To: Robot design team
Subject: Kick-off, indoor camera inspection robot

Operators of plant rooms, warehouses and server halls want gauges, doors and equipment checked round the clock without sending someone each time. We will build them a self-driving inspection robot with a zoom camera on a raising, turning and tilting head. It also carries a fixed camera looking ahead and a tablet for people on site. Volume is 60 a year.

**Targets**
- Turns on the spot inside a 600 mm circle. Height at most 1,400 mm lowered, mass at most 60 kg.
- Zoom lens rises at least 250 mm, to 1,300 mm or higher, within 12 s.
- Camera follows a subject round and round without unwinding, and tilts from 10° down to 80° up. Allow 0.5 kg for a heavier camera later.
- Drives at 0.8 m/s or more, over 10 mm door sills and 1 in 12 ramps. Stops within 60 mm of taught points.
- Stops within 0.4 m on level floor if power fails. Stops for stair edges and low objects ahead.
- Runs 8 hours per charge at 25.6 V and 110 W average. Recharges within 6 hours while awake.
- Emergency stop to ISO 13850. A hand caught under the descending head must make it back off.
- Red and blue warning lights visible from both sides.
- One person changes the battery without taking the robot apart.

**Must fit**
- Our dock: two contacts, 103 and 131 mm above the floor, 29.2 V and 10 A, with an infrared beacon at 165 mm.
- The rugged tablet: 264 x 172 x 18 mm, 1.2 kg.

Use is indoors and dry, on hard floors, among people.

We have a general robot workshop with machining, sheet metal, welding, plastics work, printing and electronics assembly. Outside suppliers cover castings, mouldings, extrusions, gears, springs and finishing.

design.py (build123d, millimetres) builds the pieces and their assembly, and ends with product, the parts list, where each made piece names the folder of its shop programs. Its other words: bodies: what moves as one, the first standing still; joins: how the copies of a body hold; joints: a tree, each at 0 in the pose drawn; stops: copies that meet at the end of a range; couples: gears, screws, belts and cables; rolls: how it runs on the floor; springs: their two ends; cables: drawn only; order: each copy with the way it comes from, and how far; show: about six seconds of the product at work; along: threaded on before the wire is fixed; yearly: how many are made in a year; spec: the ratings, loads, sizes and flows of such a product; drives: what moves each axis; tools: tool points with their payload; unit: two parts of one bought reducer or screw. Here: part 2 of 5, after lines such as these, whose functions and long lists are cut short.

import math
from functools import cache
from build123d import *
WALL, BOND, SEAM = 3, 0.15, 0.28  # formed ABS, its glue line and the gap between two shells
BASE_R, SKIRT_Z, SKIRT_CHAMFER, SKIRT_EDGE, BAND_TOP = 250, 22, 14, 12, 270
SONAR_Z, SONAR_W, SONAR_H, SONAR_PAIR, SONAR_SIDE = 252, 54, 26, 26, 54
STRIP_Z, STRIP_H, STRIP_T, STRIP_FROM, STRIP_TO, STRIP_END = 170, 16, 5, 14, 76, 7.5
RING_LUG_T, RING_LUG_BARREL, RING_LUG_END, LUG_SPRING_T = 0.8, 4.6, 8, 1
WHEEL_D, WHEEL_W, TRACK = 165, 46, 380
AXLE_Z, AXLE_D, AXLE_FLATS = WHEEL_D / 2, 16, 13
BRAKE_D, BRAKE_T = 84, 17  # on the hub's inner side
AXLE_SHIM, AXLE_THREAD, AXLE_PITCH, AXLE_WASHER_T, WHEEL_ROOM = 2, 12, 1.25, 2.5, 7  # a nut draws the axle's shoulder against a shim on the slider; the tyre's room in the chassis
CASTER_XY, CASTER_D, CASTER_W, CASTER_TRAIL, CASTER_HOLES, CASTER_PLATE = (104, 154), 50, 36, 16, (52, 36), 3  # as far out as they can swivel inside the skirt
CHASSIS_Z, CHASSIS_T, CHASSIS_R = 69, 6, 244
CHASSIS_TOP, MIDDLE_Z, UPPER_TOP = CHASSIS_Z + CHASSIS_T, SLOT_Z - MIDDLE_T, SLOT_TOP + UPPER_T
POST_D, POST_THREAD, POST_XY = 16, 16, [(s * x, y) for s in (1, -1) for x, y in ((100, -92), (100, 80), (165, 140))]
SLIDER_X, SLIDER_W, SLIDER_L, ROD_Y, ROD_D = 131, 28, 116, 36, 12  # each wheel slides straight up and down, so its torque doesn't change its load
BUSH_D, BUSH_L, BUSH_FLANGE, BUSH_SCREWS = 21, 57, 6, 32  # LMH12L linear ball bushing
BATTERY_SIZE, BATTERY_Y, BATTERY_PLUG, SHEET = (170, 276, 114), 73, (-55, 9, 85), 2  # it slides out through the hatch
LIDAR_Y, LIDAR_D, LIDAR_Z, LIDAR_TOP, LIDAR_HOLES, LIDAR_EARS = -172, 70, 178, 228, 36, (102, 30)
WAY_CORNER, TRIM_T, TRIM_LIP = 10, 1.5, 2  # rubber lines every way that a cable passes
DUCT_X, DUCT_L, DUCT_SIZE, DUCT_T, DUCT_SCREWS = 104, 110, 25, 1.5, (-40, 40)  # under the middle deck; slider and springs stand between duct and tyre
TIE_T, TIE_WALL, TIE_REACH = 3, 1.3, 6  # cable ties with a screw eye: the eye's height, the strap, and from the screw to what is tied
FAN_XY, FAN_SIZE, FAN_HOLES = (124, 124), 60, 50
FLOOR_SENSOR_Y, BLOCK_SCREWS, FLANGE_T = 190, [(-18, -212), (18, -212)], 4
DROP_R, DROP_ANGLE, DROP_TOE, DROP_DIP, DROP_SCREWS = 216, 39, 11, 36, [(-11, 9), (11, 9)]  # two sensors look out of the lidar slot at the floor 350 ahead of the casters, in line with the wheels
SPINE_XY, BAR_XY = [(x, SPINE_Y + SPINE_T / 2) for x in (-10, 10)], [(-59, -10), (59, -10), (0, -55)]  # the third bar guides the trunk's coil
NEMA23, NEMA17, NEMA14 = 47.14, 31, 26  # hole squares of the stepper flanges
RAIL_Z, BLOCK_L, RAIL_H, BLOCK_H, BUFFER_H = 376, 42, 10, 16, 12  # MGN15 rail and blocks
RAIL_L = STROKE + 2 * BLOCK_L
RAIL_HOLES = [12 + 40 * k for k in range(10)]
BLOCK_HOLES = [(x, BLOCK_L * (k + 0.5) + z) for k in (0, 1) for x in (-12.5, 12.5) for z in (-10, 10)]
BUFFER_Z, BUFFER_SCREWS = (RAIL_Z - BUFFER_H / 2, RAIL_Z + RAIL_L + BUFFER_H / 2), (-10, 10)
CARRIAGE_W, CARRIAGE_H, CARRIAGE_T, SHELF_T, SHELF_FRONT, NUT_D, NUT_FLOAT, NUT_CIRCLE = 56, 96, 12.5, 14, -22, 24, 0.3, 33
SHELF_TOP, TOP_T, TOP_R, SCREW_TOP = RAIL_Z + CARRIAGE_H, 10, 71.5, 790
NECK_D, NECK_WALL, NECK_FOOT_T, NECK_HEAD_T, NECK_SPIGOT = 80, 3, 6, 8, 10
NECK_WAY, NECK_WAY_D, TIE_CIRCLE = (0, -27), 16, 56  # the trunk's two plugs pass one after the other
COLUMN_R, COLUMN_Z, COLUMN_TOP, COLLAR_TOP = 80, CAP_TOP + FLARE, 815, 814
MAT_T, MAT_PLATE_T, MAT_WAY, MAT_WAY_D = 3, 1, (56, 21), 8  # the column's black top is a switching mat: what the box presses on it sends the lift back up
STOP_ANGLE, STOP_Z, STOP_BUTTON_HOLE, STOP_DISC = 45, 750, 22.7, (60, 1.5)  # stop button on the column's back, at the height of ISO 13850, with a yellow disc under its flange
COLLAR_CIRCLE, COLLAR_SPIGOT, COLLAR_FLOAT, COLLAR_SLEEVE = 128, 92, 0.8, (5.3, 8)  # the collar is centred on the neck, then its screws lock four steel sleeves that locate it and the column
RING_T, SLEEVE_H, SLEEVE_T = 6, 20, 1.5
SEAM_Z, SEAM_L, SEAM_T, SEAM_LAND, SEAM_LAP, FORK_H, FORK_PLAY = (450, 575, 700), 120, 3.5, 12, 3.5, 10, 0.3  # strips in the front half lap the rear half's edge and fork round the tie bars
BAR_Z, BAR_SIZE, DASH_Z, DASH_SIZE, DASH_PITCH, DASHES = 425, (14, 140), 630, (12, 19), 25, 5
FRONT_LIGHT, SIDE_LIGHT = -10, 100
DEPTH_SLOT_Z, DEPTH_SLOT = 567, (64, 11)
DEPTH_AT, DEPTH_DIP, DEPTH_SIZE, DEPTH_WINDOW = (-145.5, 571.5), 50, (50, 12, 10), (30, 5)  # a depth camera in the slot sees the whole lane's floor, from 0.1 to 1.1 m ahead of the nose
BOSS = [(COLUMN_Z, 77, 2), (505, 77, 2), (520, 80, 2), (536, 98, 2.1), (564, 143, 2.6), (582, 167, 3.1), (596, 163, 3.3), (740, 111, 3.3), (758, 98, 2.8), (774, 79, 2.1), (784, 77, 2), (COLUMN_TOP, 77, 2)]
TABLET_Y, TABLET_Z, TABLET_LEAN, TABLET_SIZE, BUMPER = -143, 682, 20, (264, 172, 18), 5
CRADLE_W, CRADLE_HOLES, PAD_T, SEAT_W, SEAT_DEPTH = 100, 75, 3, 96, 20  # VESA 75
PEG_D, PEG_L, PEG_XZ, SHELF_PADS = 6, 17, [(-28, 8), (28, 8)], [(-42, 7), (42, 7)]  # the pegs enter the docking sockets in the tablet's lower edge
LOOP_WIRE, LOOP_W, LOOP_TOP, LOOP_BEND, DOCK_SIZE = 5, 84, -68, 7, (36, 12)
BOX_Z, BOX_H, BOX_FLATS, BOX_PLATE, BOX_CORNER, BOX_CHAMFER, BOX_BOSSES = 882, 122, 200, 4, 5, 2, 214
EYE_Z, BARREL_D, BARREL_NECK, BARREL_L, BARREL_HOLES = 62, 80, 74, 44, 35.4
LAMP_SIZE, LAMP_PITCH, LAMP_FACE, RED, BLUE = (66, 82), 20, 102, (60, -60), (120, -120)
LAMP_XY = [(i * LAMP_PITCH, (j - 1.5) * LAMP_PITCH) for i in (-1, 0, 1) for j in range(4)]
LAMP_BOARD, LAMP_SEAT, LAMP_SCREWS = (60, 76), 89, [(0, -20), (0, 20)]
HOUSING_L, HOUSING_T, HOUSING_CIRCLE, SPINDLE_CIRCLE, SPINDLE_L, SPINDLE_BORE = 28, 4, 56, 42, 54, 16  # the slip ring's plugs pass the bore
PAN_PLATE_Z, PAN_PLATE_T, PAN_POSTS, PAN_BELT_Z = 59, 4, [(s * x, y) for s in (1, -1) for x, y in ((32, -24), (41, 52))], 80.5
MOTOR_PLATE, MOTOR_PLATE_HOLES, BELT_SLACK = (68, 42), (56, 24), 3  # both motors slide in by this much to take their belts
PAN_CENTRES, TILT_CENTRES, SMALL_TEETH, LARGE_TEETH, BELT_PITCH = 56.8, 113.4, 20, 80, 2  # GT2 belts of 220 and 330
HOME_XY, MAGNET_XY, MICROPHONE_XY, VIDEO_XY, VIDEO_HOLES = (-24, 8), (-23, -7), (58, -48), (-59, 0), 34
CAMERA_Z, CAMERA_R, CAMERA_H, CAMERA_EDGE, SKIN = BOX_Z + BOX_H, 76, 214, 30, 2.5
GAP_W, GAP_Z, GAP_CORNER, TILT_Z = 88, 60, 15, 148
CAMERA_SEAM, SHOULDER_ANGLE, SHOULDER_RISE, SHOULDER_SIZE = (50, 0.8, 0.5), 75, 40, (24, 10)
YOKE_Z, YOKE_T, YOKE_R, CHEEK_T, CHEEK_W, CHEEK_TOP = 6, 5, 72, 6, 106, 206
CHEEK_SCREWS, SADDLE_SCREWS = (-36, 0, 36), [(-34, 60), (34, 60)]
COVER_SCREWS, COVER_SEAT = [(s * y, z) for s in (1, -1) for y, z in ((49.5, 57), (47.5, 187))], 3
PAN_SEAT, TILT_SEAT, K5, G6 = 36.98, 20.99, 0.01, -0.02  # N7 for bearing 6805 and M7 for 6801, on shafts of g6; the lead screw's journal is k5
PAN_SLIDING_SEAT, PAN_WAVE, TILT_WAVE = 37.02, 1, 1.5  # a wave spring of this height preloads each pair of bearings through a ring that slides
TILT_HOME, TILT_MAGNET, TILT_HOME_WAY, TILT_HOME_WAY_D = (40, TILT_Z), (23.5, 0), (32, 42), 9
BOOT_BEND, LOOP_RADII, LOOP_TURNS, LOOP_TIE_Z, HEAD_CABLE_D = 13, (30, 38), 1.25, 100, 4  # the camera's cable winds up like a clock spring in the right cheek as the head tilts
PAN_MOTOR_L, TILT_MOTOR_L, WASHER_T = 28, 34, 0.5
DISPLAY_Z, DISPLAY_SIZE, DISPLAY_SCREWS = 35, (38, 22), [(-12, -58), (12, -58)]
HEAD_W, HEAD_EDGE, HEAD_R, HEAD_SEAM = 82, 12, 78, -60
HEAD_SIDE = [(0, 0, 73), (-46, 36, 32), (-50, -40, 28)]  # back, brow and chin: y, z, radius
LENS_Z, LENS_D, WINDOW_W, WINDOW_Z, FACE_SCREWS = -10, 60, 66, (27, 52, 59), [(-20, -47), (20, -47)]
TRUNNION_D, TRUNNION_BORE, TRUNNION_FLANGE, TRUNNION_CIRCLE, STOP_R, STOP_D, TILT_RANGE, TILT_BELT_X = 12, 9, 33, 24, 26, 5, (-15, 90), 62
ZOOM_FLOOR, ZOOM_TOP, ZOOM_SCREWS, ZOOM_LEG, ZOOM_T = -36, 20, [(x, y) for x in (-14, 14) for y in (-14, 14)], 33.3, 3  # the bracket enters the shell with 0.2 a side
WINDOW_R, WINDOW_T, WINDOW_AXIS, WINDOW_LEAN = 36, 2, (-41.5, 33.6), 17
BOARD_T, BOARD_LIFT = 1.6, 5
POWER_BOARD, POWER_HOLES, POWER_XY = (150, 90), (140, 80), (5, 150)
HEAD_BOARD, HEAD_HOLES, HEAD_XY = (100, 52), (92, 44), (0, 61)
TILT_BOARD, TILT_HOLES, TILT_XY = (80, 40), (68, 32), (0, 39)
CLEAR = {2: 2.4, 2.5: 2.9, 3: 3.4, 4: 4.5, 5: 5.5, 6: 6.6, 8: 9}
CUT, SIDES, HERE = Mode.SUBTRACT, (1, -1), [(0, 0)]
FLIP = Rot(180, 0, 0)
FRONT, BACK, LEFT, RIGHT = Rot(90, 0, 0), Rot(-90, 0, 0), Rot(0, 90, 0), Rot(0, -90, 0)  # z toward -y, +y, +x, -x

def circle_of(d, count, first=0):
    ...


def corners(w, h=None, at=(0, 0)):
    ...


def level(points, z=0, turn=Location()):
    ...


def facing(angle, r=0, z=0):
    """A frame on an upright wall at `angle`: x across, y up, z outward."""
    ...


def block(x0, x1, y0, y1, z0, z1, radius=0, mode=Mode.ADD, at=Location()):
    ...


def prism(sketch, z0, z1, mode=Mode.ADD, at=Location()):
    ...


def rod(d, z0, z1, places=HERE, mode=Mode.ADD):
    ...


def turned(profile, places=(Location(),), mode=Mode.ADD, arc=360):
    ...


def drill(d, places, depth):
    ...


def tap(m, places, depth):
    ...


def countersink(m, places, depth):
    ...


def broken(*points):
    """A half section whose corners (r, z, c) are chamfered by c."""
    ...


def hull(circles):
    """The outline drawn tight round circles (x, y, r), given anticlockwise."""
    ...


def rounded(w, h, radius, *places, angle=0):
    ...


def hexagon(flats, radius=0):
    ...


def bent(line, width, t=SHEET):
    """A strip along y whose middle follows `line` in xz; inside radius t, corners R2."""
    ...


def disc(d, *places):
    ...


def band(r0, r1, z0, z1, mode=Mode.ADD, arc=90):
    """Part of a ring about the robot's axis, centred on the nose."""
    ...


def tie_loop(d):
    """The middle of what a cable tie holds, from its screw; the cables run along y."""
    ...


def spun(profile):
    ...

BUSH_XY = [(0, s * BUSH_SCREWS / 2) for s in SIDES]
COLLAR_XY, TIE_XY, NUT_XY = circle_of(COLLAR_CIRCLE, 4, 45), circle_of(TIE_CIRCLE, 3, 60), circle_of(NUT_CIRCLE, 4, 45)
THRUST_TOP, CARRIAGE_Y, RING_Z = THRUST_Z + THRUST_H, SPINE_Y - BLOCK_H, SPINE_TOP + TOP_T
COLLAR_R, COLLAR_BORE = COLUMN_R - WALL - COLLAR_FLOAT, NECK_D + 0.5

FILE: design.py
@cache
def make_mat_plate():
    with BuildPart() as plate:
        rod(2 * COLLAR_R, 0, MAT_PLATE_T)
        for d, points in {NECK_D + 3: HERE, COLLAR_SLEEVE[0]: COLLAR_XY, MAT_WAY_D + 2: [MAT_WAY]}.items():
            drill(d, level(points, MAT_PLATE_T), MAT_PLATE_T)
    return plate.part


# ---------------------------------------------------------------- column and cradle
INSIDE_R, BOSS_LEVELS = COLUMN_R - WALL, range(COLUMN_Z - 18, COLUMN_TOP + 19, 9)
TABLET = Pos(0, TABLET_Y, TABLET_Z) * Rot(90 - TABLET_LEAN, 0, 0)  # the middle of its back
CRADLE_BACK, SHELF_Y = -PAD_T - SHEET, -TABLET_SIZE[1] / 2 - PAD_T - SHEET / 2
CRADLE_LINE = [(SHELF_Y, 14), (SHELF_Y, CRADLE_BACK + SHEET / 2), (62, CRADLE_BACK + SHEET / 2)]
LOOP_Y, LOOP_FRONT = SHELF_Y - (SHEET + LOOP_WIRE) / 2, TABLET_SIZE[2] + 0.8 + LOOP_WIRE / 2
DEPTH_EYE = Pos(0, *DEPTH_AT) * Rot(90 + DEPTH_DIP, 0, 0)  # the middle of the camera's face
DASH_XY = [(0, (k - DASHES // 2) * DASH_PITCH) for k in range(DASHES)]


def boss_row(z):
    """Depth and fullness at height z, with the corners between the rows of BOSS blended."""
    def straight(z):
        a, b = next(((a, b) for a, b in zip(BOSS, BOSS[1:]) if z <= b[0]), BOSS[-2:])
        return [a[k] + (b[k] - a[k]) * (z - a[0]) / (b[0] - a[0]) for k in (1, 2)]
    weights = {k: math.exp(-(k / 7) ** 2) for k in range(-14, 15, 2)}
    return [sum(straight(z + k)[i] * w for k, w in weights.items()) / sum(weights.values()) for i in (0, 1)]


def boss_section(z):
    """The front half's inside at height z; the boss's flanks lean in for draft."""
    depth, n = boss_row(z)
    draft, points = 0.07 * min(1, (depth - INSIDE_R) / 40), []
    for k in range(25):
        c, s = math.cos(math.pi * k / 24), abs(math.sin(math.pi * k / 24))
        r = (abs(c) ** n + s ** n) ** (-1 / n)
        points.append(Vector((INSIDE_R - draft * depth * r * s) * r * c, -depth * r * s, z))
    return Edge.make_spline(points, [Vector(-draft, -1, 0), Vector(-draft, 1, 0)], parameters=[10 * k for k in range(25)], scale=False)


@cache
def boss_skin():
    inside = Shell.make_loft([Wire([boss_section(z)]) for z in BOSS_LEVELS]).face()
    return Solid.thicken(inside, WALL if inside.normal_at().Y < 0 else -WALL)


def bar_slot():
    return rounded(BAR_SIZE[0] + 2 * BOND, BAR_SIZE[1] + 2 * BOND, None, (0, BAR_Z))


def dash_slots():
    return rounded(DASH_SIZE[0] + 2 * BOND, DASH_SIZE[1] + 2 * BOND, 3.2, *[(x, DASH_Z + y) for x, y in DASH_XY])


def depth_slot(play=0.0):
    return rounded(DEPTH_SLOT[0] - 2 * play, DEPTH_SLOT[1] - 2 * play, None, (0, DEPTH_SLOT_Z))


def seat_opening():
    return rounded(SEAT_W + 2 * BOND, SEAT_W + 2 * BOND, 8 + BOND)


@cache
def make_column_front():
    with BuildPart() as half:
        add(boss_skin())
        block(-100, 100, -200, -SEAM / 2, COLUMN_Z + SEAM, COLUMN_TOP, mode=Mode.INTERSECT)
        prism(bar_slot(), 60, 90, CUT, facing(FRONT_LIGHT))
        prism(depth_slot(), 90, 200, CUT, FRONT)
        prism(seat_opening(), -40, 10, CUT, TABLET)
    return half.part


@cache
def make_column_rear():
    with BuildPart() as half:
        band(INSIDE_R, COLUMN_R, COLUMN_Z + SEAM, COLUMN_TOP, arc=180)
        block(-COLUMN_R, COLUMN_R, -SEAM / 2, 1, COLUMN_Z, COLUMN_TOP, mode=CUT)
        for s in SIDES:
            for outline in (bar_slot(), dash_slots()):
                prism(outline, 60, 90, CUT, facing(s * (180 - SIDE_LIGHT)))
        drill(STOP_BUTTON_HOLE, [facing(STOP_ANGLE, COLUMN_R, STOP_Z)], 2 * WALL)
    return half.part


@cache
def make_stop_disc():
    """The yellow background of the stop button, bent to the column."""
    d, t = STOP_DISC
    with BuildPart() as background:
        band(COLUMN_R, COLUMN_R + t, -d, d, arc=60)
        prism(disc(d), 60, 90, Mode.INTERSECT, FRONT)
        drill(STOP_BUTTON_HOLE, [facing(0, 90)], 30)
    return background.part


@cache
def make_depth_holder():
    """It fills the slot from inside, and stops on the column's skin."""
    w, h, t = DEPTH_SIZE
    with BuildPart() as seat:
        block(-w / 2 - 2, w / 2 + 2, -h / 2 - 2, h / 2 + 2, 2 - t, 8, at=DEPTH_EYE)
        add(boss_skin().moved(Pos(0, 1.5 * BOND, 0)), mode=CUT)
    with BuildPart() as holder:
        add(boss_skin())
        prism(depth_slot(BOND), 90, 200, Mode.INTERSECT, FRONT)
        extrude(max(holder.faces(), key=lambda face: face.normal_at().Y), WALL, dir=(0, 1, 0))
        add(seat.solids().sort_by(SortBy.VOLUME)[-1])
        block(-w / 2 - BOND, w / 2 + BOND, -h / 2 - BOND, h / 2 + BOND, -2 * t, 0, mode=CUT, at=DEPTH_EYE)
        extrude(rounded(*DEPTH_WINDOW, 2).moved(DEPTH_EYE), t, taper=-25, mode=CUT)
    return holder.part


def light_guide(outline, length):
    with BuildPart() as flange:
        block(-9, 9, -COLUMN_R, 3.5 - INSIDE_R, -length / 2 - 3, length / 2 + 3)
        rod(2 * (INSIDE_R - BOND), -length, length, mode=Mode.INTERSECT)
    with BuildPart() as guide:
        prism(outline, INSIDE_R - 2, COLUMN_R + 1, at=FRONT)
        rod(2 * COLUMN_R, -length, length, mode=Mode.INTERSECT)
        add(flange.part)
    return guide.part


@cache
def make_light_bar():
    return light_guide(rounded(*BAR_SIZE, None), BAR_SIZE[1])


@cache
def make_dash_light():
    return light_guide(rounded(*DASH_SIZE, 3.2, *DASH_XY), (DASHES - 1) * DASH_PITCH + DASH_SIZE[1])


SLEEVE_R, SLEEVE_ARC = INSIDE_R - BOND, 174  # each half of the column hooks into the cap with its sleeve; its ring lies under the collar, on two of the steel sleeves


@cache
def make_column_sleeve():
    with BuildPart() as sleeve:
        band(SLEEVE_R - SLEEVE_T, SLEEVE_R, -SLEEVE_H / 2, SLEEVE_H / 2, arc=SLEEVE_ARC)
    return sleeve.part


@cache
def make_column_ring():
    with BuildPart() as ring:
        rod(2 * SLEEVE_R, 0, RING_T)
        drill(COLLAR_SPIGOT + 12, level(HERE, RING_T), RING_T)
        block(-COLUMN_R, COLUMN_R, -0.5, COLUMN_R, 0, RING_T, mode=CUT)
        drill(COLLAR_SLEEVE[1] + 0.3, level([(x, y) for x, y in COLLAR_XY if y < 0], RING_T), RING_T)
        drill(MAT_WAY_D, level([(-MAT_WAY[0], -MAT_WAY[1])], RING_T), RING_T)
    return ring.part


@cache
def make_seam_strip():
    (x, y), inner, jaw = BAR_XY[1], SLEEVE_R - SEAM_T, POST_D / 2 + FORK_PLAY
    with BuildPart() as strip:
        with BuildSketch():
            Polygon((inner, -SEAM_LAND), (SLEEVE_R - 1, -SEAM_LAND), (SLEEVE_R, 0), (SLEEVE_R, SEAM_LAP - 1), (SLEEVE_R - 1, SEAM_LAP), (inner, SEAM_LAP), align=None)
        extrude(amount=SEAM_L / 2, both=True)
        block(x - jaw - 4, inner + 1, y - jaw - 4, y + 6, -FORK_H / 2, FORK_H / 2, 2)
        prism(hull([(x, y, jaw), (x, y + 30, jaw + 3)]), -FORK_H, FORK_H, CUT)
        rod(2 * SLEEVE_R, -SEAM_L, SEAM_L, mode=Mode.INTERSECT)
    return strip.part


@cache
def make_cradle_seat():
    w = SEAT_W / 2
    with BuildPart() as seat:
        block(-w, w, -w, w, -SEAT_DEPTH, 0, 8)
        block(-w - 4, w + 4, -w - 4, w + 4, -2, 0, 12)  # it stops on the column's skin
        block(3 - w, w - 3, 3 - w, w - 3, -SEAT_DEPTH, -4, 5, CUT)
        rod(16, -12, 0, corners(CRADLE_HOLES))
        drill(5, level(corners(CRADLE_HOLES)), 8)
        prism(rounded(DOCK_SIZE[0] + 0.2, DOCK_SIZE[1] + 0.2, 2), -5, 0, CUT)
    return seat.part


@cache
def make_cradle():
    with BuildPart() as cradle:
        bent(CRADLE_LINE, CRADLE_W)
        drill(CLEAR[4], level(corners(CRADLE_HOLES)), 10)
        prism(rounded(DOCK_SIZE[1] + 2, DOCK_SIZE[0] + 2, 2), -10, 0, CUT)
        drill(4, [Pos(SHELF_Y + SHEET / 2, x, z) * LEFT for x, z in PEG_XZ], SHEET)
    return cradle.part


@cache
def make_cradle_loop():
    half = [(LOOP_W / 2, LOOP_Y, 0), (LOOP_W / 2, LOOP_Y, LOOP_FRONT), (LOOP_W / 2, LOOP_TOP, LOOP_FRONT)]
    with BuildPart() as loop:
        with BuildLine() as way:
            FilletPolyline(*half, *[(-x, y, z) for x, y, z in half[::-1]], radius=LOOP_BEND)
        with BuildSketch():
            with Locations(half[0]):
                Circle(LOOP_WIRE / 2)
        sweep(path=way.wire())
    return loop.part


# ---------------------------------------------------------------- lamp box
BOX_XY, HOUSING_XY, SLIP_XY = circle_of(BOX_BOSSES, 6, 30), circle_of(HOUSING_CIRCLE, 4), circle_of(18, 3)
LID_Z, BOX_WALL, LAMP_BOSS, LAMP_POST = BOX_H - BOX_PLATE, BOX_FLATS / 2, 6, LAMP_FACE - LAMP_SEAT - BOARD_T
BARREL = broken((18, 0), (BARREL_NECK / 2, 0, 0.5), (BARREL_NECK / 2, 25), (BARREL_D / 2, 25, 1), (BARREL_D / 2, BARREL_L, 1.5), (33.1, BARREL_L, 3), (33.1, BARREL_L - 7), (30, BARREL_L - 7), (30, 4), (18, 4))
# from the lid's top down; two 6805 against a shoulder
PAN_HOUSING = broken((PAN_SLIDING_SEAT / 2, -HOUSING_L, 0.5), (23, -HOUSING_L, 0.5), (23, -BOX_PLATE - HOUSING_T), (33, -BOX_PLATE - HOUSING_T, 0.5), (33, -BOX_PLATE, 0.5), (22, -BOX_PLATE), (22, 0, 0.5), (PAN_SEAT / 2, 0, 0.5), (PAN_SEAT / 2, -7),
                     (16.5, -7), (16.5, 7 + PAN_WAVE - HOUSING_L), (PAN_SLIDING_SEAT / 2, 7 + PAN_WAVE - HOUSING_L))
# the nut clamps pulley, inner rings and spacer on a sliding fit, so no force passes through the balls
SPINDLE = broken((SPINDLE_BORE / 2, -SPINDLE_L, 0.8), (12, -SPINDLE_L, 1), (12, 7 - SPINDLE_L), (10.9, 7 - SPINDLE_L), (10.9, 10 - SPINDLE_L), (12.5 + G6 / 2, 10 - SPINDLE_L, 0.5), (12.5 + G6 / 2, 0), (14.3, 0), (14.3, 2), (28, 2, 0.4), (28, YOKE_Z, 0.4),
                 (9.95, YOKE_Z), (9.95, YOKE_Z + 4, 0.5), (SPINDLE_BORE / 2, YOKE_Z + 4, 0.5))
PAN_SPACER = broken((12.55, 0, 0.3), (14.5, 0, 0.3), (14.5, HOUSING_L - 14, 0.3), (12.55, HOUSING_L - 14, 0.3))
SPINDLE_XY, SPINDLE_FLAT = circle_of(SPINDLE_CIRCLE, 4, 45), (12, -38, -30)  # height of the flat, and its ends


@cache
def make_box_floor():
    with BuildPart() as floor:
        prism(hexagon(BOX_FLATS, BOX_CORNER), 0, BOX_PLATE)
        chamfer(floor.edges().group_by(Axis.Z)[0], BOX_CHAMFER)
        countersink(4, level(BOX_XY, 0, FLIP), BOX_PLATE)
        for d, points in {CLEAR[5]: TIE_XY, NECK_WAY_D: [NECK_WAY], 10: [MICROPHONE_XY], 3: corners(*HEAD_HOLES, HEAD_XY) + corners(VIDEO_HOLES, at=VIDEO_XY)}.items():
            drill(d, level(points, BOX_PLATE), BOX_PLATE)
    return floor.part


@cache
def make_box_lid():
    with BuildPart() as lid:
        prism(hexagon(BOX_FLATS, BOX_CORNER), 0, BOX_PLATE)
        chamfer(lid.edges().group_by(Axis.Z)[-1], BOX_CHAMFER)
        countersink(4, level(BOX_XY + PAN_POSTS, BOX_PLATE), BOX_PLATE)
        drill(44.3, level(HERE, BOX_PLATE), BOX_PLATE)
        drill(4, level(HOUSING_XY, BOX_PLATE), BOX_PLATE)
    return lid.part

@cache
def make_box_shell():
    w, h = LAMP_SIZE[0] + 2 * BOND, LAMP_SIZE[1] + 2 * BOND
    with BuildPart() as shell:
        prism(hexagon(BOX_FLATS, BOX_CORNER), BOX_PLATE, LID_Z)
        prism(hexagon(BOX_FLATS - 2 * WALL, 2), BOX_PLATE, LID_Z, CUT)
        rod(12, BOX_PLATE, LID_Z, BOX_XY)
        drill(5, level(BOX_XY, LID_Z) + level(BOX_XY, BOX_PLATE, FLIP), 8)
        for angle in RED + BLUE:
            wall = facing(angle, 0, EYE_Z)
            prism(rounded(w + 4, h + 4, 8), LAMP_SEAT - 5, BOX_WALL - 1, at=wall)
            prism(rounded(w, h, 6), LAMP_SEAT - 3, BOX_WALL, CUT, wall)
            rod(7, LAMP_SEAT - LAMP_BOSS, LAMP_SEAT, [wall * Pos(*p) for p in LAMP_SCREWS])
            drill(2.6, [wall * Pos(*p, LAMP_SEAT) for p in LAMP_SCREWS], LAMP_BOSS)
            prism(rounded(20, 16, 3), LAMP_SEAT - 5, LAMP_SEAT, CUT, wall)
        eye = facing(0, BOX_WALL, EYE_Z)
        drill(36, [eye], WALL)
        drill(CLEAR[3], [eye * Pos(*p) for p in corners(BARREL_HOLES)], WALL)
    return shell.part


@cache
def make_lamp_bezel():
    with BuildPart() as bezel:
        prism(rounded(*LAMP_SIZE, 6), -8, 0)
        chamfer(bezel.edges().group_by(Axis.Z)[-1], 1)
        prism(rounded(LAMP_SIZE[0] - 4, LAMP_SIZE[1] - 4, 4), -8, -2.5, CUT)
        drill(13.8, level(LAMP_XY), 3)
        rod(5.2, -LAMP_POST, -2.5, LAMP_SCREWS)  # two screws from inside the box hold bezel and board
        drill(1.75, level(LAMP_SCREWS, -LAMP_POST, FLIP), 8)
    return bezel.part


@cache
def make_lamp_optic():
    with BuildPart() as optic:
        rod(13, -2.5, 2, LAMP_XY)
        fillet(optic.edges().group_by(Axis.Z)[-1], 2.4)
        prism(rounded(LAMP_SIZE[0] - 5, LAMP_SIZE[1] - 5, 4), -4, -2.5)
        drill(6, level(LAMP_SCREWS, -2.5), 1.5)
    return optic.part


@cache
def make_lens_barrel():
    with BuildPart() as barrel:
        turned(BARREL)
        drill(CLEAR[3], level(corners(BARREL_HOLES), 4), 4)
    return barrel.part


@cache
def make_pan_housing():
    with BuildPart() as housing:
        turned(PAN_HOUSING)
        drill(CLEAR[4], level(HOUSING_XY, -BOX_PLATE), HOUSING_T)
    return housing.part


@cache
def make_spindle():
    with BuildPart() as spindle:
        turned(SPINDLE)
        countersink(4, level(SPINDLE_XY, 2, FLIP), YOKE_Z - 2)
        block(SPINDLE_FLAT[0], 20, -10, 10, *SPINDLE_FLAT[1:], mode=CUT)
    return spindle.part


@cache
def make_pan_spacer():
    return spun(PAN_SPACER)


@cache
def make_pan_plate():
    with BuildPart() as plate:
        block(-47, 47, -31, PAN_CENTRES + 22, 0, PAN_PLATE_T, 6)
        for d, points in {13: HERE, CLEAR[4]: PAN_POSTS, 2.5: SLIP_XY, 3: [HOME_XY]}.items():
            drill(d, level(points, PAN_PLATE_T), PAN_PLATE_T)
        block(-21.5, 21.5, PAN_CENTRES - 21.5 - BELT_SLACK, PAN_CENTRES + 40, 0, PAN_PLATE_T, 2, CUT)
        prism(rounded(CLEAR[4], CLEAR[4] + 2 * BELT_SLACK, None, *corners(*MOTOR_PLATE_HOLES, (0, PAN_CENTRES))), 0, PAN_PLATE_T, CUT)  # the motor plate slides back to tension the belt, and is locked from below
    return plate.part


@cache
def make_motor_plate():
    with BuildPart() as plate:
        prism(rounded(*MOTOR_PLATE, 4), 0, PAN_PLATE_T)
        for d, points in {22.3: HERE, CLEAR[3]: corners(NEMA17), 4: corners(*MOTOR_PLATE_HOLES)}.items():
            drill(d, level(points, PAN_PLATE_T), PAN_PLATE_T)
    return plate.part


def board(size, holes, d=3.2):
    with BuildPart() as bare:
        prism(rounded(*size, 3), 0, BOARD_T)
        drill(d, level(holes, BOARD_T), BOARD_T)
    return bare.part


@cache
def make_power_board():
    return board(POWER_BOARD, corners(*POWER_HOLES))


@cache
def make_head_board():
    return board(HEAD_BOARD, corners(*HEAD_HOLES))


@cache
def make_tilt_board():
    return board(TILT_BOARD, corners(*TILT_HOLES))


@cache
def make_lamp_board():
    return board(LAMP_BOARD, LAMP_SCREWS, 2.4)


# ---------------------------------------------------------------- pan-tilt camera
YOKE_TOP, CHEEK_X, MOTOR_Z, TRUNNION_X = YOKE_Z + YOKE_T, GAP_W / 2, TILT_Z - TILT_CENTRES, HEAD_W / 2 - 3
CHEEK_XY = [(s * (CHEEK_X + CHEEK_T / 2), y) for s in SIDES for y in CHEEK_SCREWS]
ON_CHEEK = Location(Plane.YZ)  # x along the robot's y, y up, z toward its left
TRUNNION_XY, WIRE_TRUNNION_L = circle_of(TRUNNION_CIRCLE, 3), 13
LOOP_TIE, LOOP_STEP = (LOOP_RADII[1] - tie_loop(HEAD_CABLE_D).position.X, LOOP_TIE_Z), 45
LOOP_START = 360 * LOOP_TURNS + LOOP_STEP / 2 - 90  # where the boot points, so that the last turn runs down to the tie
# 6801 seats: both trunnions slide in, and the wave spring holds the drive side's shoulder against its bearing
TILT_SHOULDER, TILT_SLIDE_R = CHEEK_X - TRUNNION_X, (TRUNNION_D + G6) / 2
TRUNNION_RIM, TRUNNION_FLAT = [(TRUNNION_FLANGE / 2, 0, 0.4), (TRUNNION_FLANGE / 2, 3, 0.4), (7.3, 3)], (5.5, 13, 19)
DRIVE_TRUNNION = broken((0, 0), *TRUNNION_RIM, (7.3, TILT_SHOULDER), (TILT_SLIDE_R, TILT_SHOULDER), (TILT_SLIDE_R, 28, 0.5), (0, 28))
WIRE_TRUNNION = broken((TRUNNION_BORE / 2, 0, 0.5), *TRUNNION_RIM, (7.3, TILT_SHOULDER - TILT_WAVE), (TILT_SLIDE_R, TILT_SHOULDER - TILT_WAVE), (TILT_SLIDE_R, WIRE_TRUNNION_L, 0.4), (TRUNNION_BORE / 2, WIRE_TRUNNION_L, 0.5))
SHOULDER = Pos(0, CAMERA_EDGE - CAMERA_R, CAMERA_H - CAMERA_EDGE) * Rot(90 - SHOULDER_RISE, 0, 0)
LENS_RING = broken((21, -4), (LENS_D / 2, -4, 0.4), (LENS_D / 2, 0.5, 0.5), (23.1, 0.5, 1), (23.1, -2.5), (21, -2.5))


@cache
def make_yoke_base():
    with BuildPart() as base:
        rod(2 * YOKE_R, 0, YOKE_T)
        countersink(3, level(CHEEK_XY + DISPLAY_SCREWS, 0, FLIP), YOKE_T)
        for d, points in {20.2: HERE, 4: SPINDLE_XY, 3: corners(*TILT_HOLES, TILT_XY)}.items():
            drill(d, level(points, YOKE_T), YOKE_T)
    return base.part


def cheek_outline(play=0.0, low=YOKE_TOP):
    with BuildSketch() as outline:
        with Locations((0, low)):
            Rectangle(CHEEK_W + 2 * play, CHEEK_TOP + play - low, align=(Align.CENTER, Align.MIN))
        fillet(outline.vertices().group_by(Axis.Y)[-1], 25 + play)
    return outline.sketch


def stop_slot():
    with BuildSketch() as slot:
        SlotArc(CenterArc((0, TILT_Z), STOP_R, 180 - TILT_RANGE[1], TILT_RANGE[1] - TILT_RANGE[0], mode=Mode.PRIVATE), STOP_D + 0.6)
    return slot.sketch


@cache
def make_cheek_plate():
    with BuildPart() as cheek:
        prism(cheek_outline(), 0, CHEEK_T)
        turned([(0, 0), (TILT_SEAT / 2 + 0.4, 0), (TILT_SEAT / 2, 0.4), (TILT_SEAT / 2, 5), (9, 5), (9, CHEEK_T), (0, CHEEK_T)], [Pos(0, TILT_Z)], CUT)
        prism(stop_slot(), 0, CHEEK_T, CUT)
        middle, travel = MOTOR_Z + (BELT_SLACK - 1) / 2, BELT_SLACK + 1  # the motor slides down to tension the belt
        prism(rounded(22.5, 22.5 + travel, None, (0, middle)), 0, CHEEK_T, CUT)
        prism(rounded(CLEAR[3], CLEAR[3] + travel, None, *corners(NEMA14, at=(0, middle))), 0, CHEEK_T, CUT)
        drill(TILT_HOME_WAY_D, level([TILT_HOME_WAY], CHEEK_T), CHEEK_T)
        drill(CLEAR[3], level(SADDLE_SCREWS, CHEEK_T), CHEEK_T)
        drill(3, level([*COVER_SCREWS, TILT_HOME, LOOP_TIE], CHEEK_T), CHEEK_T)
        tap(3, [Pos(x, YOKE_TOP, CHEEK_T / 2) * FRONT for x in CHEEK_SCREWS], 7)
    return cheek.part


def can(wall, low):
    with BuildPart() as body:
        rod(2 * (CAMERA_R - wall), low, CAMERA_H - wall)
        fillet(body.edges().sort_by(Axis.Z)[-1], CAMERA_EDGE - wall)
    return body.part


def gap(wall=0.0):
    """The room between the cheeks, seen from the front."""
    return rounded(GAP_W + 2 * wall, 400, GAP_CORNER + wall, (0, GAP_Z - wall + 200))


@cache
def make_left_cover():
    screws = [Pos(0, y, z) * LEFT for y, z in COVER_SCREWS]
    with BuildPart() as room:
        add(can(SKIN, 0))
        block(-CHEEK_X - SKIN, CHEEK_X + SKIN, -90, 90, GAP_Z + GAP_CORNER + 1, 300, mode=CUT)
        rod(9, CHEEK_X + CHEEK_T, 90, screws, CUT)
    with BuildPart() as cover:
        add(can(0, 1))
        block(0.1, 90, -90, 90, 0, 300, mode=Mode.INTERSECT)
        add(room.part, mode=CUT)
        prism(gap(), -90, 90, CUT, FRONT)
        prism(cheek_outline(0.3, GAP_Z + GAP_CORNER), -CHEEK_X - CHEEK_T, CHEEK_X + CHEEK_T, CUT, ON_CHEEK)
        prism(rounded(DISPLAY_SIZE[0] + 0.6, DISPLAY_SIZE[1] + 0.6, 2, (0, DISPLAY_Z)), 60, 90, CUT, FRONT)
        rod(CLEAR[3], CHEEK_X, 90, screws, CUT)
        rod(6.2, CHEEK_X + CHEEK_T + COVER_SEAT, 90, screws, CUT)
        z, width, depth = CAMERA_SEAM
        band(CAMERA_R - depth, CAMERA_R + 1, z - width / 2, z + width / 2, CUT, 360)
        prism(rounded(SHOULDER_SIZE[0] + 2 * BOND, SHOULDER_SIZE[1] + 2 * BOND, None), 22, 32, CUT, Rot(0, 0, SHOULDER_ANGLE) * SHOULDER)
    return cover.part


@cache
def make_right_cover():
    with BuildPart() as cover:
        mirror(make_left_cover(), Plane.YZ)
    return cover.part


@cache
def make_shoulder_window():
    with BuildPart() as window:
        add(can(0, 150))
        add(can(SKIN, 140), mode=CUT)
        prism(rounded(*SHOULDER_SIZE, None), 22, 32, Mode.INTERSECT, SHOULDER)
    return window.part


@cache
def make_saddle():
    bosses = [Pos(s * CHEEK_X, y, z) * (LEFT if s > 0 else RIGHT) for s in SIDES for y, z in SADDLE_SCREWS]
    with BuildPart() as saddle:
        block(-CHEEK_X, CHEEK_X, -90, 90, GAP_Z - 4, GAP_Z + GAP_CORNER - 5)
        prism(gap(), -90, 90, CUT, FRONT)
        rod(2 * (CAMERA_R - SKIN - 0.3), 0, 100, mode=Mode.INTERSECT)
        drill(2.3, bosses, 8)
    return saddle.part


@cache
def make_display_holder():
    with BuildPart() as holder:
        block(-17, 17, -68, -53, YOKE_TOP, DISPLAY_Z + 8, 2)
        prism(rounded(*DISPLAY_SIZE, 2, (0, DISPLAY_Z)), 60, 90, at=FRONT)
        rod(2 * CAMERA_R, 0, 100, mode=Mode.INTERSECT)
        prism(rounded(30.2, 14.2, 1, (0, DISPLAY_Z)), 69, 90, CUT, FRONT)
        drill(7, [facing(0, 70, DISPLAY_Z)], 20)
        drill(4, level(DISPLAY_SCREWS, YOKE_TOP, FLIP), 7)
    return holder.part


@cache
def head_form(wall):
    with BuildPart() as body:
        prism(hull([(y, z, r - wall) for y, z, r in HEAD_SIDE]), wall - HEAD_W / 2, HEAD_W / 2 - wall, at=ON_CHEEK)
        fillet(body.edges().group_by(Axis.X)[0] + body.edges().group_by(Axis.X)[-1], HEAD_EDGE - wall)
    return body.part


def infrared_outline(play=0.0):
    w, (low, side, high) = WINDOW_W / 2 - play, WINDOW_Z
    with BuildSketch() as outline:
        with BuildLine():
            Polyline((-w, side), (-w, low + play), (w, low + play), (w, side))
            ThreePointArc((w, side), (0, high - play), (-w, side))
        make_face()
        fillet(outline.vertices(), 3)
    return outline.sketch


HEAD_SIDES = [Pos(TRUNNION_X, 0, 0) * ON_CHEEK, Rot(0, 0, 180) * Pos(TRUNNION_X, 0, 0) * ON_CHEEK]
FACE_PLACES = [Pos(x, HEAD_SEAM, z) * FRONT for x, z in FACE_SCREWS]
ZOOM_LINE, ZOOM_BRACKET_W = [(-ZOOM_LEG, ZOOM_TOP), (-ZOOM_LEG, ZOOM_FLOOR - ZOOM_T / 2), (ZOOM_LEG, ZOOM_FLOOR - ZOOM_T / 2), (ZOOM_LEG, ZOOM_TOP)], 68
STOP_HOLE, WINDOW = HEAD_SIDES[0] * Pos(-STOP_R, 0, 3), Pos(0, *WINDOW_AXIS) * Rot(-WINDOW_LEAN, 0, 0) * LEFT  # the stop pin passes shell and bracket


@cache
def make_head_shell():
    with BuildPart() as room:
        add(head_form(SKIN))
        rod(68, -3, 3, HEAD_SIDES, CUT)
        for x, z in FACE_SCREWS:
            block(x - 4, x + 4, HEAD_SEAM - 1, HEAD_SEAM + 12, -HEAD_R, z + 4, mode=CUT)
    with BuildPart() as shell:
        add(head_form(0))
        add(room.part, mode=CUT)
        block(-50, 50, -90, HEAD_SEAM, -90, 90, mode=CUT)
        rod(TRUNNION_FLANGE + 0.4, 0, 4, HEAD_SIDES, CUT)
        drill(CLEAR[3], [side * Pos(*p) for side in HEAD_SIDES for p in TRUNNION_XY], 3)
        drill(9, HEAD_SIDES[1:], 3)
        drill(STOP_D + 0.2, [STOP_HOLE], 6)
        drill(2.3, FACE_PLACES, 10)
    return shell.part


@cache
def make_head_face():
    with BuildPart() as room:
        add(head_form(SKIN))
        rod(9, -1, 30, FACE_PLACES, CUT)
    with BuildPart() as face:
        add(head_form(0))
        add(room.part, mode=CUT)
        block(-50, 50, HEAD_SEAM, 90, -90, 90, mode=CUT)
        for s in SIDES:  # tongues that enter the shell
            inner = HEAD_W / 2 - SKIN
            block(s * (inner - 2), s * (inner + 1), HEAD_SEAM - 5, HEAD_SEAM, -25, 40)
            block(s * (inner - 2), s * (inner - 0.2), HEAD_SEAM, HEAD_SEAM + 5, -25, 40)
        drill(LENS_D + 0.2, [facing(0, 90, LENS_Z)], 20)
        prism(infrared_outline(), 62, 90, CUT, FRONT)
        rod(3.2, 0, 30, FACE_PLACES, CUT)
        rod(6, 4, 30, FACE_PLACES, CUT)
    return face.part


@cache
def make_infrared_window():
    """Sheet that is black to the eye and clear at 850 nm, bent about z; it follows the brow with one radius."""
    with BuildPart() as blank:
        rod(2 * WINDOW_R, -WINDOW_W, WINDOW_W)
        prism(infrared_outline(BOND), 62, 90, Mode.INTERSECT, WINDOW.inverse() * FRONT)
    with BuildPart() as window:
        thicken(blank.faces().filter_by(GeomType.CYLINDER).sort_by(SortBy.AREA)[-1], -WINDOW_T)
    return window.part


@cache
def make_lens_ring():
    return spun(LENS_RING)


@cache
def make_zoom_bracket():
    with BuildPart() as bracket:
        bent(ZOOM_LINE, ZOOM_BRACKET_W, ZOOM_T)
        drill(CLEAR[3], level(ZOOM_SCREWS, ZOOM_FLOOR), ZOOM_T)
        drill(STOP_D + 0.2, [STOP_HOLE], 10)
        drill(3, [side * Pos(*p) for side in HEAD_SIDES for p in TRUNNION_XY], 7)
        drill(9, HEAD_SIDES[1:], 7)
    return bracket.part


@cache
def make_drive_trunnion():
    with BuildPart() as trunnion:
        turned(DRIVE_TRUNNION)
        countersink(3, level(TRUNNION_XY, 3), 3)
        block(TRUNNION_FLAT[0], 10, -10, 10, *TRUNNION_FLAT[1:], mode=CUT)
    return trunnion.part


@cache
def make_wire_trunnion():
    with BuildPart() as trunnion:
        turned(WIRE_TRUNNION)
        countersink(3, level(TRUNNION_XY, 3), 3)
    return trunnion.part


# ---------------------------------------------------------------- standard parts
# thread: cap head's diameter, button head's diameter and height, countersunk head's height, key
HEADS = {2: (3.8, 0, 0, 0, 1.5), 2.5: (4.5, 0, 0, 0, 2), 3: (5.5, 5.7, 1.65, 1.86, 2.5), 4: (7, 7.6, 2.2, 2.48, 3), 5: (8.5, 9.5, 2.75, 3.1, 4), 6: (10, 10.5, 3.3, 3.72, 5)}
NUTS = {"ISO4032 M8": (13, 6.8, 0), "ISO4035 M8": (13, 4, 0), "ISO4035 M12x1.25": (18, 6, 0), "ISO7040 M5": (8, 4.7, 1.5)}  # flats, height, locking collar
WASHERS = {3: (3.2, 7, WASHER_T), AXLE_THREAD: (13, 24, AXLE_WASHER_T)}
STEPPER_THREAD = {3: 4.5, 4: 7}


@cache
def make_fastener(name):
    kind, size = name.split()
    d, length = [float(v) for v in (size.lstrip("M") + "x0").split("x")[:2]]
    r, (cap, button, crown, cone, key) = d / 2, HEADS.get(d, (5.5 if d > 2.5 else 4.2, 0, 0, 0, 1.8))
    tip = [(0, -length), (0.77 * r, -length), (r, 0.23 * r - length)]
    head = {
        "ISO4762": [(r, 0), (cap / 2, 0), (cap / 2, 0.9 * d), (0.45 * cap, d), (0, d)],
        "ISO7380": [(r, 0), (button / 2, 0), (button / 2, 0.15 * crown), (0.4 * button, 0.62 * crown), (0.24 * button, crown), (0, crown)],
        "ISO10642": [(r, -cone), (1.12 * d, 0), (0, 0)],
        "TAPPING": [(r, 0), (cap / 2, 0), (cap / 2, 0.48 * d), (0.33 * cap, 0.83 * d), (0, 0.83 * d)],
    }.get(kind, [(r, 0), (0, 0)])
    with BuildPart() as part:
        if name in NUTS:
            flats, height, collar = NUTS[name]
            prism(hexagon(flats), 0, height)
            if collar:
                rod(flats - 0.5, height, height + collar)
            rod(d, 0, height + collar, mode=CUT)
        elif kind == "ISO7089":
            bore, outside, t = WASHERS[d]
            turned([(bore / 2, 0), (outside / 2, 0), (outside / 2, t), (bore / 2, t)])
        elif kind == "MAGNET":
            rod(d, 0, length)
        elif kind == "INSERT":
            turned([(r, 0), (r + 0.5, 0), (r + 0.5, -length), (r, -length)])
        elif kind == "ISO2338":
            turned(broken((0, 0), (r, 0, 0.5), (r, length, 0.5), (0, length)))
        elif kind == "FOOT":
            rod(d, -length, 0)
        else:
            turned([(0, -length), (0.2 * r, -length), (r, 0.8 * d - length), *head] if kind == "TAPPING" else tip + head)
            if kind != "ROD":
                prism(hexagon(key * {"ISO4762": 1, "ISO4026": 0.6}.get(kind, 0.8)), head[-1][1] - 0.35 * d, d, CUT)
    return part.part


@cache
def make_spring_rod():
    length = MIDDLE_Z - CHASSIS_TOP
    return spun(broken((0, 14), (3, 14), (3, 0), (ROD_D / 2, 0, 0.5), (ROD_D / 2, length, 0.5), (3, length), (3, length - 14), (0, length - 14)))


@cache
def make_thumb_screw():  # DIN 464 M5 x 8
    return spun(broken((0, -8), (2.5, -8, 0.5), (2.5, 0), (5, 0), (5, 7.5), (10, 7.5, 0.5), (10, 11.5, 0.5), (0, 11.5)))


@cache
def make_tablet_peg():
    return spun(broken((0, -SHEET - 1), (2, -SHEET - 1, 0.4), (2, 0), (4.5, 0), (4.5, PAD_T - 0.6), (PEG_D / 2, PAD_T - 0.6), (PEG_D / 2, PEG_L - 5), (1, PEG_L), (0, PEG_L)))


@cache
def make_ring(inner, outer, height, edge=0.0):
    return spun(broken(*[(d / 2, z, edge) if edge else (d / 2, z) for d, z in ((inner, 0), (outer, 0), (outer, height), (inner, height))]))


def raceway(bore, outside, width, play=0.0):
    """Where the two rings meet; the row of balls is a bead in the outer one."""
    r, ball = bore / 2 + 0.16 * (outside - bore) + play, 0.04 * (outside - bore)
    return [(r, 0), (r, 0.35 * width + play), (r - ball, 0.35 * width + play), (r - ball, 0.65 * width - play), (r, 0.65 * width - play), (r, width)]


@cache
def make_inner_ring(bore, outside, width):
    return spun(broken((bore / 2, 0, 0.3), *raceway(bore, outside, width), (bore / 2, width, 0.3)))


@cache
def make_outer_ring(bore, outside, width):
    return spun(broken((outside / 2, 0, 0.3), (outside / 2, width, 0.3), *raceway(bore, outside, width, 0.05)[::-1]))


@cache
def make_linear_bush():
    with BuildPart() as bush:
        block(-13.5, 13.5, -21, 21, 0, BUSH_FLANGE, 8)
        turned(broken((0, BUSH_FLANGE - BUSH_L), (BUSH_D / 2 - 0.01, BUSH_FLANGE - BUSH_L, 0.5), (BUSH_D / 2 - 0.01, 0), (0, 0)))
        drill(ROD_D + 0.04, level(HERE, BUSH_FLANGE), BUSH_L)
        drill(CLEAR[4], level(BUSH_XY, BUSH_FLANGE), BUSH_FLANGE)
        drill(7.5, level(BUSH_XY, BUSH_FLANGE), 4)
    return bush.part


@cache
def make_grommet(bore, hole, length, lips=2):
    """A sleeve from z = 0 down, with a lip above it, and below it if it has two; with one it is 0.4 over its hole."""
    r, lip = hole / 2 + 0.2 * (lips == 1), hole / 2 + 1.5
    below = [(r, -length - 1.5), (r + 0.7, -length - 0.5), (r + 0.7, -length)] if lips == 2 else []
    return spun([(bore / 2, -length - 1.5 * (lips == 2)), *below, (r, -length), (r, 0), (lip, 0), (lip, 1), (lip - 0.5, 1.5), (bore / 2, 1.5)])


@cache
def make_cable_boot(length):
    """A sleeve from z = 0 down, 0.4 over its hole, so that it grips the cable; above it an elbow toward +y."""
    with BuildPart() as boot:
        with BuildSketch():
            Circle(HEAD_CABLE_D / 2 + 1.5)
            Circle(HEAD_CABLE_D / 2, mode=CUT)
        revolve(axis=Axis((0, BOOT_BEND, 0), (-1, 0, 0)), revolution_arc=90)
        turned([(HEAD_CABLE_D / 2, 0), (HEAD_CABLE_D / 2, -length), (TRUNNION_BORE / 2 + 0.2, -length), (TRUNNION_BORE / 2 + 0.2, 0)])
    return boot.part


@cache
def make_edge_trim(way, t):
    """A rubber channel on the edge of a deck's way."""
    ring = lambda by: rounded(way[2] + 2 * by, way[3] + 2 * by, WAY_CORNER + by)
    with BuildPart() as trim:
        prism(ring(0), 0, t)
        prism(ring(TRIM_LIP), -TRIM_T, 0)
        prism(ring(TRIM_LIP), t, t + TRIM_T)
        prism(ring(-TRIM_T), -TRIM_T, t + TRIM_T, CUT)
    return trim.part


def along_duct(half):
    """Half of a duct's section, drawn along its length and mirrored."""
    with BuildSketch() as outline:
        Polygon(*half, *[(-x, z) for x, z in half[::-1]], align=None)
    prism(outline.sketch, -DUCT_L / 2, DUCT_L / 2, at=FRONT)


DUCT_W, DUCT_H = DUCT_SIZE / 2 - DUCT_T, DUCT_SIZE - DUCT_T


@cache
def make_duct():
    with BuildPart() as duct:
        along_duct([(DUCT_W, 0), (DUCT_W, DUCT_H - 2.5), (DUCT_W + 0.6, DUCT_H - 2.5), (DUCT_W, DUCT_H), (DUCT_W - 1.2, DUCT_H), (DUCT_W - 1.2, DUCT_T)])
        for y in range(10 - DUCT_L // 2, DUCT_L // 2, 10):
            block(-DUCT_SIZE, DUCT_SIZE, y - 2, y + 2, 6, DUCT_SIZE, mode=CUT)
        drill(CLEAR[3], level([(0, y) for y in DUCT_SCREWS], DUCT_T), DUCT_T)
    return duct.part


@cache
def make_duct_cover():
    with BuildPart() as cover:
        along_duct([(DUCT_W + 1.7, DUCT_SIZE), (DUCT_W + 1.7, DUCT_H - 4), (DUCT_W + 0.7, DUCT_H - 4), (DUCT_W + 0.1, DUCT_H - 2.6), (DUCT_W + 0.7, DUCT_H - 2.6), (DUCT_W + 0.7, DUCT_H)])
    return cover.part


@cache
def make_cable_tie(d):
    """Drawn tight on cables of diameter d."""
    loop = tie_loop(d)
    with BuildPart() as tie:
        rod(8, 0, TIE_T)
        block(0, loop.position.X, -2.4, 2.4, 0, TIE_T)
        rod(d + 2 * TIE_WALL - 0.2, -2.4, 2.4, [loop * FRONT])
        rod(d, -3, 3, [loop * FRONT], CUT)
        drill(CLEAR[3], level(HERE, TIE_T), TIE_T)
    return tie.part


@cache
def make_ring_lug():
    barrel = Pos(0, RING_LUG_END, RING_LUG_BARREL / 2) * BACK
    with BuildPart() as lug:
        rod(8, 0, RING_LUG_T)
        block(-2, 2, 0, RING_LUG_END, 0, RING_LUG_T)
        rod(RING_LUG_BARREL - 0.2, -2, 7, [barrel])
        rod(3, 0, 7, [barrel], CUT)
        drill(4.3, level(HERE, RING_LUG_T), RING_LUG_T)
    return lug.part


@cache
def make_hexagon(flats, bore, height):
    with BuildPart() as nut:
        prism(hexagon(flats), 0, height)
        rod(bore, 0, height, mode=CUT)
    return nut.part


@cache
def make_lock_nut(bore, outside, height, collar=0):
    with BuildPart() as nut:
        rod(outside, 0, height)
        if collar:
            rod(bore + 5, height, height + collar)
        rod(bore, 0, height + collar, mode=CUT)
        for k in range(4):
            block(outside / 2 - 2, outside, -2, 2, 0, height, mode=CUT, at=Rot(0, 0, 90 * k))
    return nut.part


# ---------------------------------------------------------------- bought units
SLIDER_INSIDE, BRAKE_END = SLIDER_X - SLIDER_W / 2 - TRACK / 2, -26 - BRAKE_T
AXLE_NECK, AXLE_END = SLIDER_INSIDE + 2, SLIDER_INSIDE - 9.5


@cache
def make_hub_stator():
    with BuildPart() as stator:
        turned([(0, AXLE_END), (AXLE_THREAD / 2, AXLE_END), (AXLE_THREAD / 2, AXLE_NECK), (AXLE_D / 2, AXLE_NECK), (AXLE_D / 2, BRAKE_END), (8.5, BRAKE_END), (8.5, 20), (0, 20)])
        for s in SIDES:
            block(s * AXLE_FLATS / 2, s * 10, -10, 10, AXLE_END, BRAKE_END, mode=CUT)
        turned([(8, -3), (34, -3), (34, -11), (51.5, -11), (51.5, 11), (34, 11), (34, 3), (8, 3)])
        with BuildSketch() as slots:
            with PolarLocations(51, 27):
                Rectangle(6, 2.5)
        prism(slots.sketch, -11, 11, CUT)
    return stator.part


@cache
def make_hub_brake():
    """Coil, springs and armature stand on the axle, and close round the disc."""
    r = BRAKE_D / 2
    return spun(broken((8.5, BRAKE_END), (r, BRAKE_END, 1), (r, -27, 1), (23, -27), (23, -29.4), (r - 4, -29.4), (r - 4, -32.6), (8.5, -32.6)))


@cache
def make_brake_disc():
    return spun([(9, -32.5), (BRAKE_D / 2 - 5, -32.5), (BRAKE_D / 2 - 5, -29.5), (20, -29.5), (20, -26), (9, -26)])


@cache
def make_hub_winding():
    return spun(broken((35, 11), (47, 11), (47, 16, 2), (35, 16, 2)))


@cache
def make_hub_drum():
    return spun([(56, -18), (63, -18), (63, 19), (65, 19), (65, 23), (22, 23), (20, 25), (0, 25), (0, 21), (17.5, 21), (17.5, 11), (21, 11), (21, 19), (56, 19)])


@cache
def make_hub_magnets():
    with BuildPart() as ring:
        turned([(52, -11), (56, -11), (56, 11), (52, 11)])
        with BuildSketch() as gaps:
            with PolarLocations(52, 30):
                Rectangle(4, 0.8)
        prism(gaps.sketch, -11, 11, CUT)
    return ring.part


@cache
def make_hub_cover():
    with BuildPart() as cover:
        turned([(9, -26), (21, -26), (23, -22), (63, -22), (63, -18), (21, -18), (21, -14), (17.5, -14), (17.5, -24), (9, -24)])
        rod(5.5, -24, -22, circle_of(118, 6))
    return cover.part


@cache
def make_tyre():
    with BuildPart() as tyre:
        turned([(63, -18), (65, -18), (65, -WHEEL_W / 2), (WHEEL_D / 2, -WHEEL_W / 2), (WHEEL_D / 2, WHEEL_W / 2), (65, WHEEL_W / 2), (65, 19), (63, 19)])
        fillet(tyre.edges().filter_by(GeomType.CIRCLE).group_by(SortBy.RADIUS)[-1], 9)
    return tyre.part


@cache
def make_caster_plate():
    with BuildPart() as plate:
        block(-32, 32, -24, 24, -CASTER_PLATE, 0, 5)
        rod(36, -9, -CASTER_PLATE)
        rod(10, -16, -9)
        drill(CLEAR[5], level(corners(*CASTER_HOLES)), CASTER_PLATE)
    return plate.part


@cache
def make_caster_fork():
    axle = CASTER_D / 2 - CHASSIS_Z
    with BuildPart() as fork:
        rod(36, -17, -9.1)
        prism(hull([(CASTER_TRAIL, axle, 9), (11, -16, 5), (-10, -16, 5)]), -6, 6, at=ON_CHEEK)
        rod(10.1, -16.1, -9, mode=CUT)
        rod(8.1, -7, 7, [Pos(0, CASTER_TRAIL, axle) * LEFT], CUT)
    return fork.part


@cache
def make_caster_wheel():
    r, w = CASTER_D / 2, CASTER_W / 2
    return spun(broken((0, -w), (r, -w, 2), (r, -6.2, 2), (4, -6.2), (4, 6.2), (r, 6.2, 2), (r, w, 2), (0, w)))


@cache
def make_battery():
    w, d, h = BATTERY_SIZE
    with BuildPart() as pack:
        block(-w / 2, w / 2, -d / 2, d / 2, 0, h)
        fillet(pack.edges(), 4)
        x, y, z = BATTERY_PLUG
        block(x, x + 30, d / 2, d / 2 + 2 * y, z - 14, z + 14, 2)
        block(-45, 45, d / 2 - 6, d / 2 + 28, 58, 68, 6)  # its handle
        block(-38, 38, d / 2, d / 2 + 22, 58, 68, 2, CUT)
    return pack.part


@cache
def make_unit(unit, fins=0):
    """A cased unit on a flange, with a row of sockets front and back."""
    _, (w, d, h), (across, along) = unit
    with BuildPart() as case:
        block(-across / 2 - 4.5, across / 2 + 4.5, -d / 2, d / 2, 0, FLANGE_T, 3)
        block(-w / 2, w / 2, -d / 2, d / 2, FLANGE_T, h, 3)
        block(4 - w / 2, w / 2 - 4, -d / 2 - 3, d / 2 + 3, h / 2 - 4, h / 2 + 6)
        for k in range(fins):
            x = (k - (fins - 1) / 2) * 9
            block(x - 2.5, x + 2.5, -d, d, h - 7, h, mode=CUT)
        drill(CLEAR[4], level(corners(across, along), FLANGE_T), FLANGE_T)
    return case.part

@cache
def make_fan():
    with BuildPart() as fan:
        block(-FAN_SIZE / 2, FAN_SIZE / 2, -FAN_SIZE / 2, FAN_SIZE / 2, 0, 15, 4)
        rod(FAN_SIZE - 3, 0, 15, mode=CUT)
        rod(24, 0, 14)
        for k in range(7):
            block(10, FAN_SIZE / 2 - 1, -0.5, 0.5, -6, 6, at=Rot(0, 0, k * 360 / 7) * Pos(0, 0, 7.5) * Rot(50, 0, 0))
        drill(CLEAR[4], level(corners(FAN_HOLES), 15), 15)
    return fan.part


LIDAR_EYE = facing(75, 0, 40)


@cache
def make_lidar():
    with BuildPart() as lidar:
        turned(broken((0, 0), (LIDAR_D / 2, 0), (LIDAR_D / 2, 25), (LIDAR_D / 2 - 1, 25), (LIDAR_D / 2 - 1, LIDAR_TOP - LIDAR_Z, 2), (0, LIDAR_TOP - LIDAR_Z)))
        prism(rounded(18, 15, 2), 28, 40, CUT, LIDAR_EYE)
        drill(3, level(corners(LIDAR_HOLES), 0, FLIP), 6)
    return lidar.part


@cache
def make_lidar_window():
    with BuildPart() as window:
        prism(rounded(18, 15, 2), 28, 40, at=LIDAR_EYE)
        rod(LIDAR_D - 2, 0, 60, mode=Mode.INTERSECT)
    return window.part


@cache
def make_sonar():
    with BuildPart() as sonar:
        block(-23, 23, -10, 10, -19, -9, 3)
        rod(16, -9, -1, [(s * SONAR_PAIR / 2, 0) for s in SIDES])
    return sonar.part


@cache
def make_case(w, d, h, radius=1):
    with BuildPart() as case:
        block(-w / 2, w / 2, -d / 2, d / 2, 0, h, radius)
    return case.part


@cache
def make_base_tape():
    with BuildPart() as tape:
        band(BASE_R - STRIP_T - 1.5, BASE_R - STRIP_T, -5, 5, arc=STRIP_TO - STRIP_FROM - 4)
    return tape.part


@cache
def make_sensor(height=8):
    with BuildPart() as sensor:
        block(-5, 19, -4, 4, 0, height, 1)
        drill(3.2, level(HERE, height), height)
    return sensor.part


@cache
def make_drop_sensor():
    with BuildPart() as sensor:
        block(-15, 15, 5, 13, 0, 3, 2)
        block(-7, 7, 2, 16, 0, 13, 1)
        rod(8, 0, 12, [Pos(0, 6, 7) * Rot(90 + DROP_DIP, 0, 0)])
        drill(CLEAR[3], level(DROP_SCREWS, 3), 3)
    return sensor.part


@cache
def make_panel_part(d, flange, depth, knob, height):
    """Flange on z = 0, threaded body below."""
    return spun(broken((0, -depth), (d / 2, -depth, 1), (d / 2, 0), (flange / 2, 0), (flange / 2, 3, 0.5), (6, 3), (6, height / 2), (knob / 2, height / 2), (knob / 2, height, 2), (0, height)))


@cache
def make_stepper(size, length, pilot, square, m, shaft):
    with BuildPart() as motor:
        block(-size / 2, size / 2, -size / 2, size / 2, -length, 0)
        chamfer(motor.edges().filter_by(Axis.Z), size / 14)
        rod(pilot, 0, 1.6)
        block(-7, 7, -size / 2 - 5, -size / 2, -0.62 * length - 4, -0.62 * length + 4)
        drill(m, level(corners(square)), STEPPER_THREAD[m])
        drill(shaft + 0.1, level(HERE, 1.6), length - 3)
    return motor.part


@cache
def make_motor_shaft(d, inside, out):
    with BuildPart() as shaft:
        turned(broken((0, -inside), (d / 2, -inside), (d / 2, out, 0.4), (0, out)))
        block(d / 2 - 0.5, d, -d, d, 6, out, mode=CUT)
    return shaft.part


@cache
def make_coupling():
    return spun([(4, 0), (12.5, 0), (12.5, 11), (11, 11), (11, 19), (12.5, 19), (12.5, 30), (4, 30)])


@cache
def make_lead_screw():
    """The end is turned below the thread's root of 11.5; a pressed-on collar is its shoulder."""
    return spun(broken((0, -43), (4, -43, 0.5), (4, -29), (5, -29, 0.6), (5, -17), (5 + K5 / 2, -16), (5 + K5 / 2, 3), (8, 3), (8, SCREW_TOP - THRUST_TOP, 2), (0, SCREW_TOP - THRUST_TOP)))


@cache
def make_lead_nut():
    with BuildPart() as nut:
        turned(broken((8.05, -6), (21, -6), (21, 0), (NUT_D / 2, 0), (NUT_D / 2, 26, 0.5), (8.05, 26)))
        drill(4, level(NUT_XY), 6)
    return nut.part


def rail_section(play=0.0):
    w = 7.5 + play
    half = [(w, 0), (w, 5.5 + play), (w - 1.2, 6.5), (w - 1.2, 7), (w, 8 - play), (w, RAIL_H + play)]
    with BuildSketch() as outline:
        Polygon(*[(x, -y) for x, y in half], *[(-x, -y) for x, y in half[::-1]], align=None)
    return outline.sketch


@cache
def make_rail():
    holes = [Pos(0, -RAIL_H, z) * FRONT for z in RAIL_HOLES]
    with BuildPart() as rail:
        prism(rail_section(), 0, RAIL_L)
        drill(3.5, holes, RAIL_H)
        drill(6, holes, 4.5)
    return rail.part


@cache
def make_rail_block():
    with BuildPart() as runner:
        block(-16, 16, -BLOCK_H, -4, 0, BLOCK_L)
        prism(rail_section(0.03), 0, BLOCK_L, CUT)
        drill(3, [Pos(x, -BLOCK_H, z) * FRONT for x, z in BLOCK_HOLES[:4]], 4)
    return runner.part


@cache
def make_end_buffer():
    with BuildPart() as buffer:
        block(-16, 16, -BUFFER_H / 2, BUFFER_H / 2, 0, RAIL_H, 1)
        drill(CLEAR[3], level([(x, 0) for x in BUFFER_SCREWS], RAIL_H), RAIL_H)
        drill(6.2, level([(x, 0) for x in BUFFER_SCREWS], RAIL_H), 4.5)
    return buffer.part
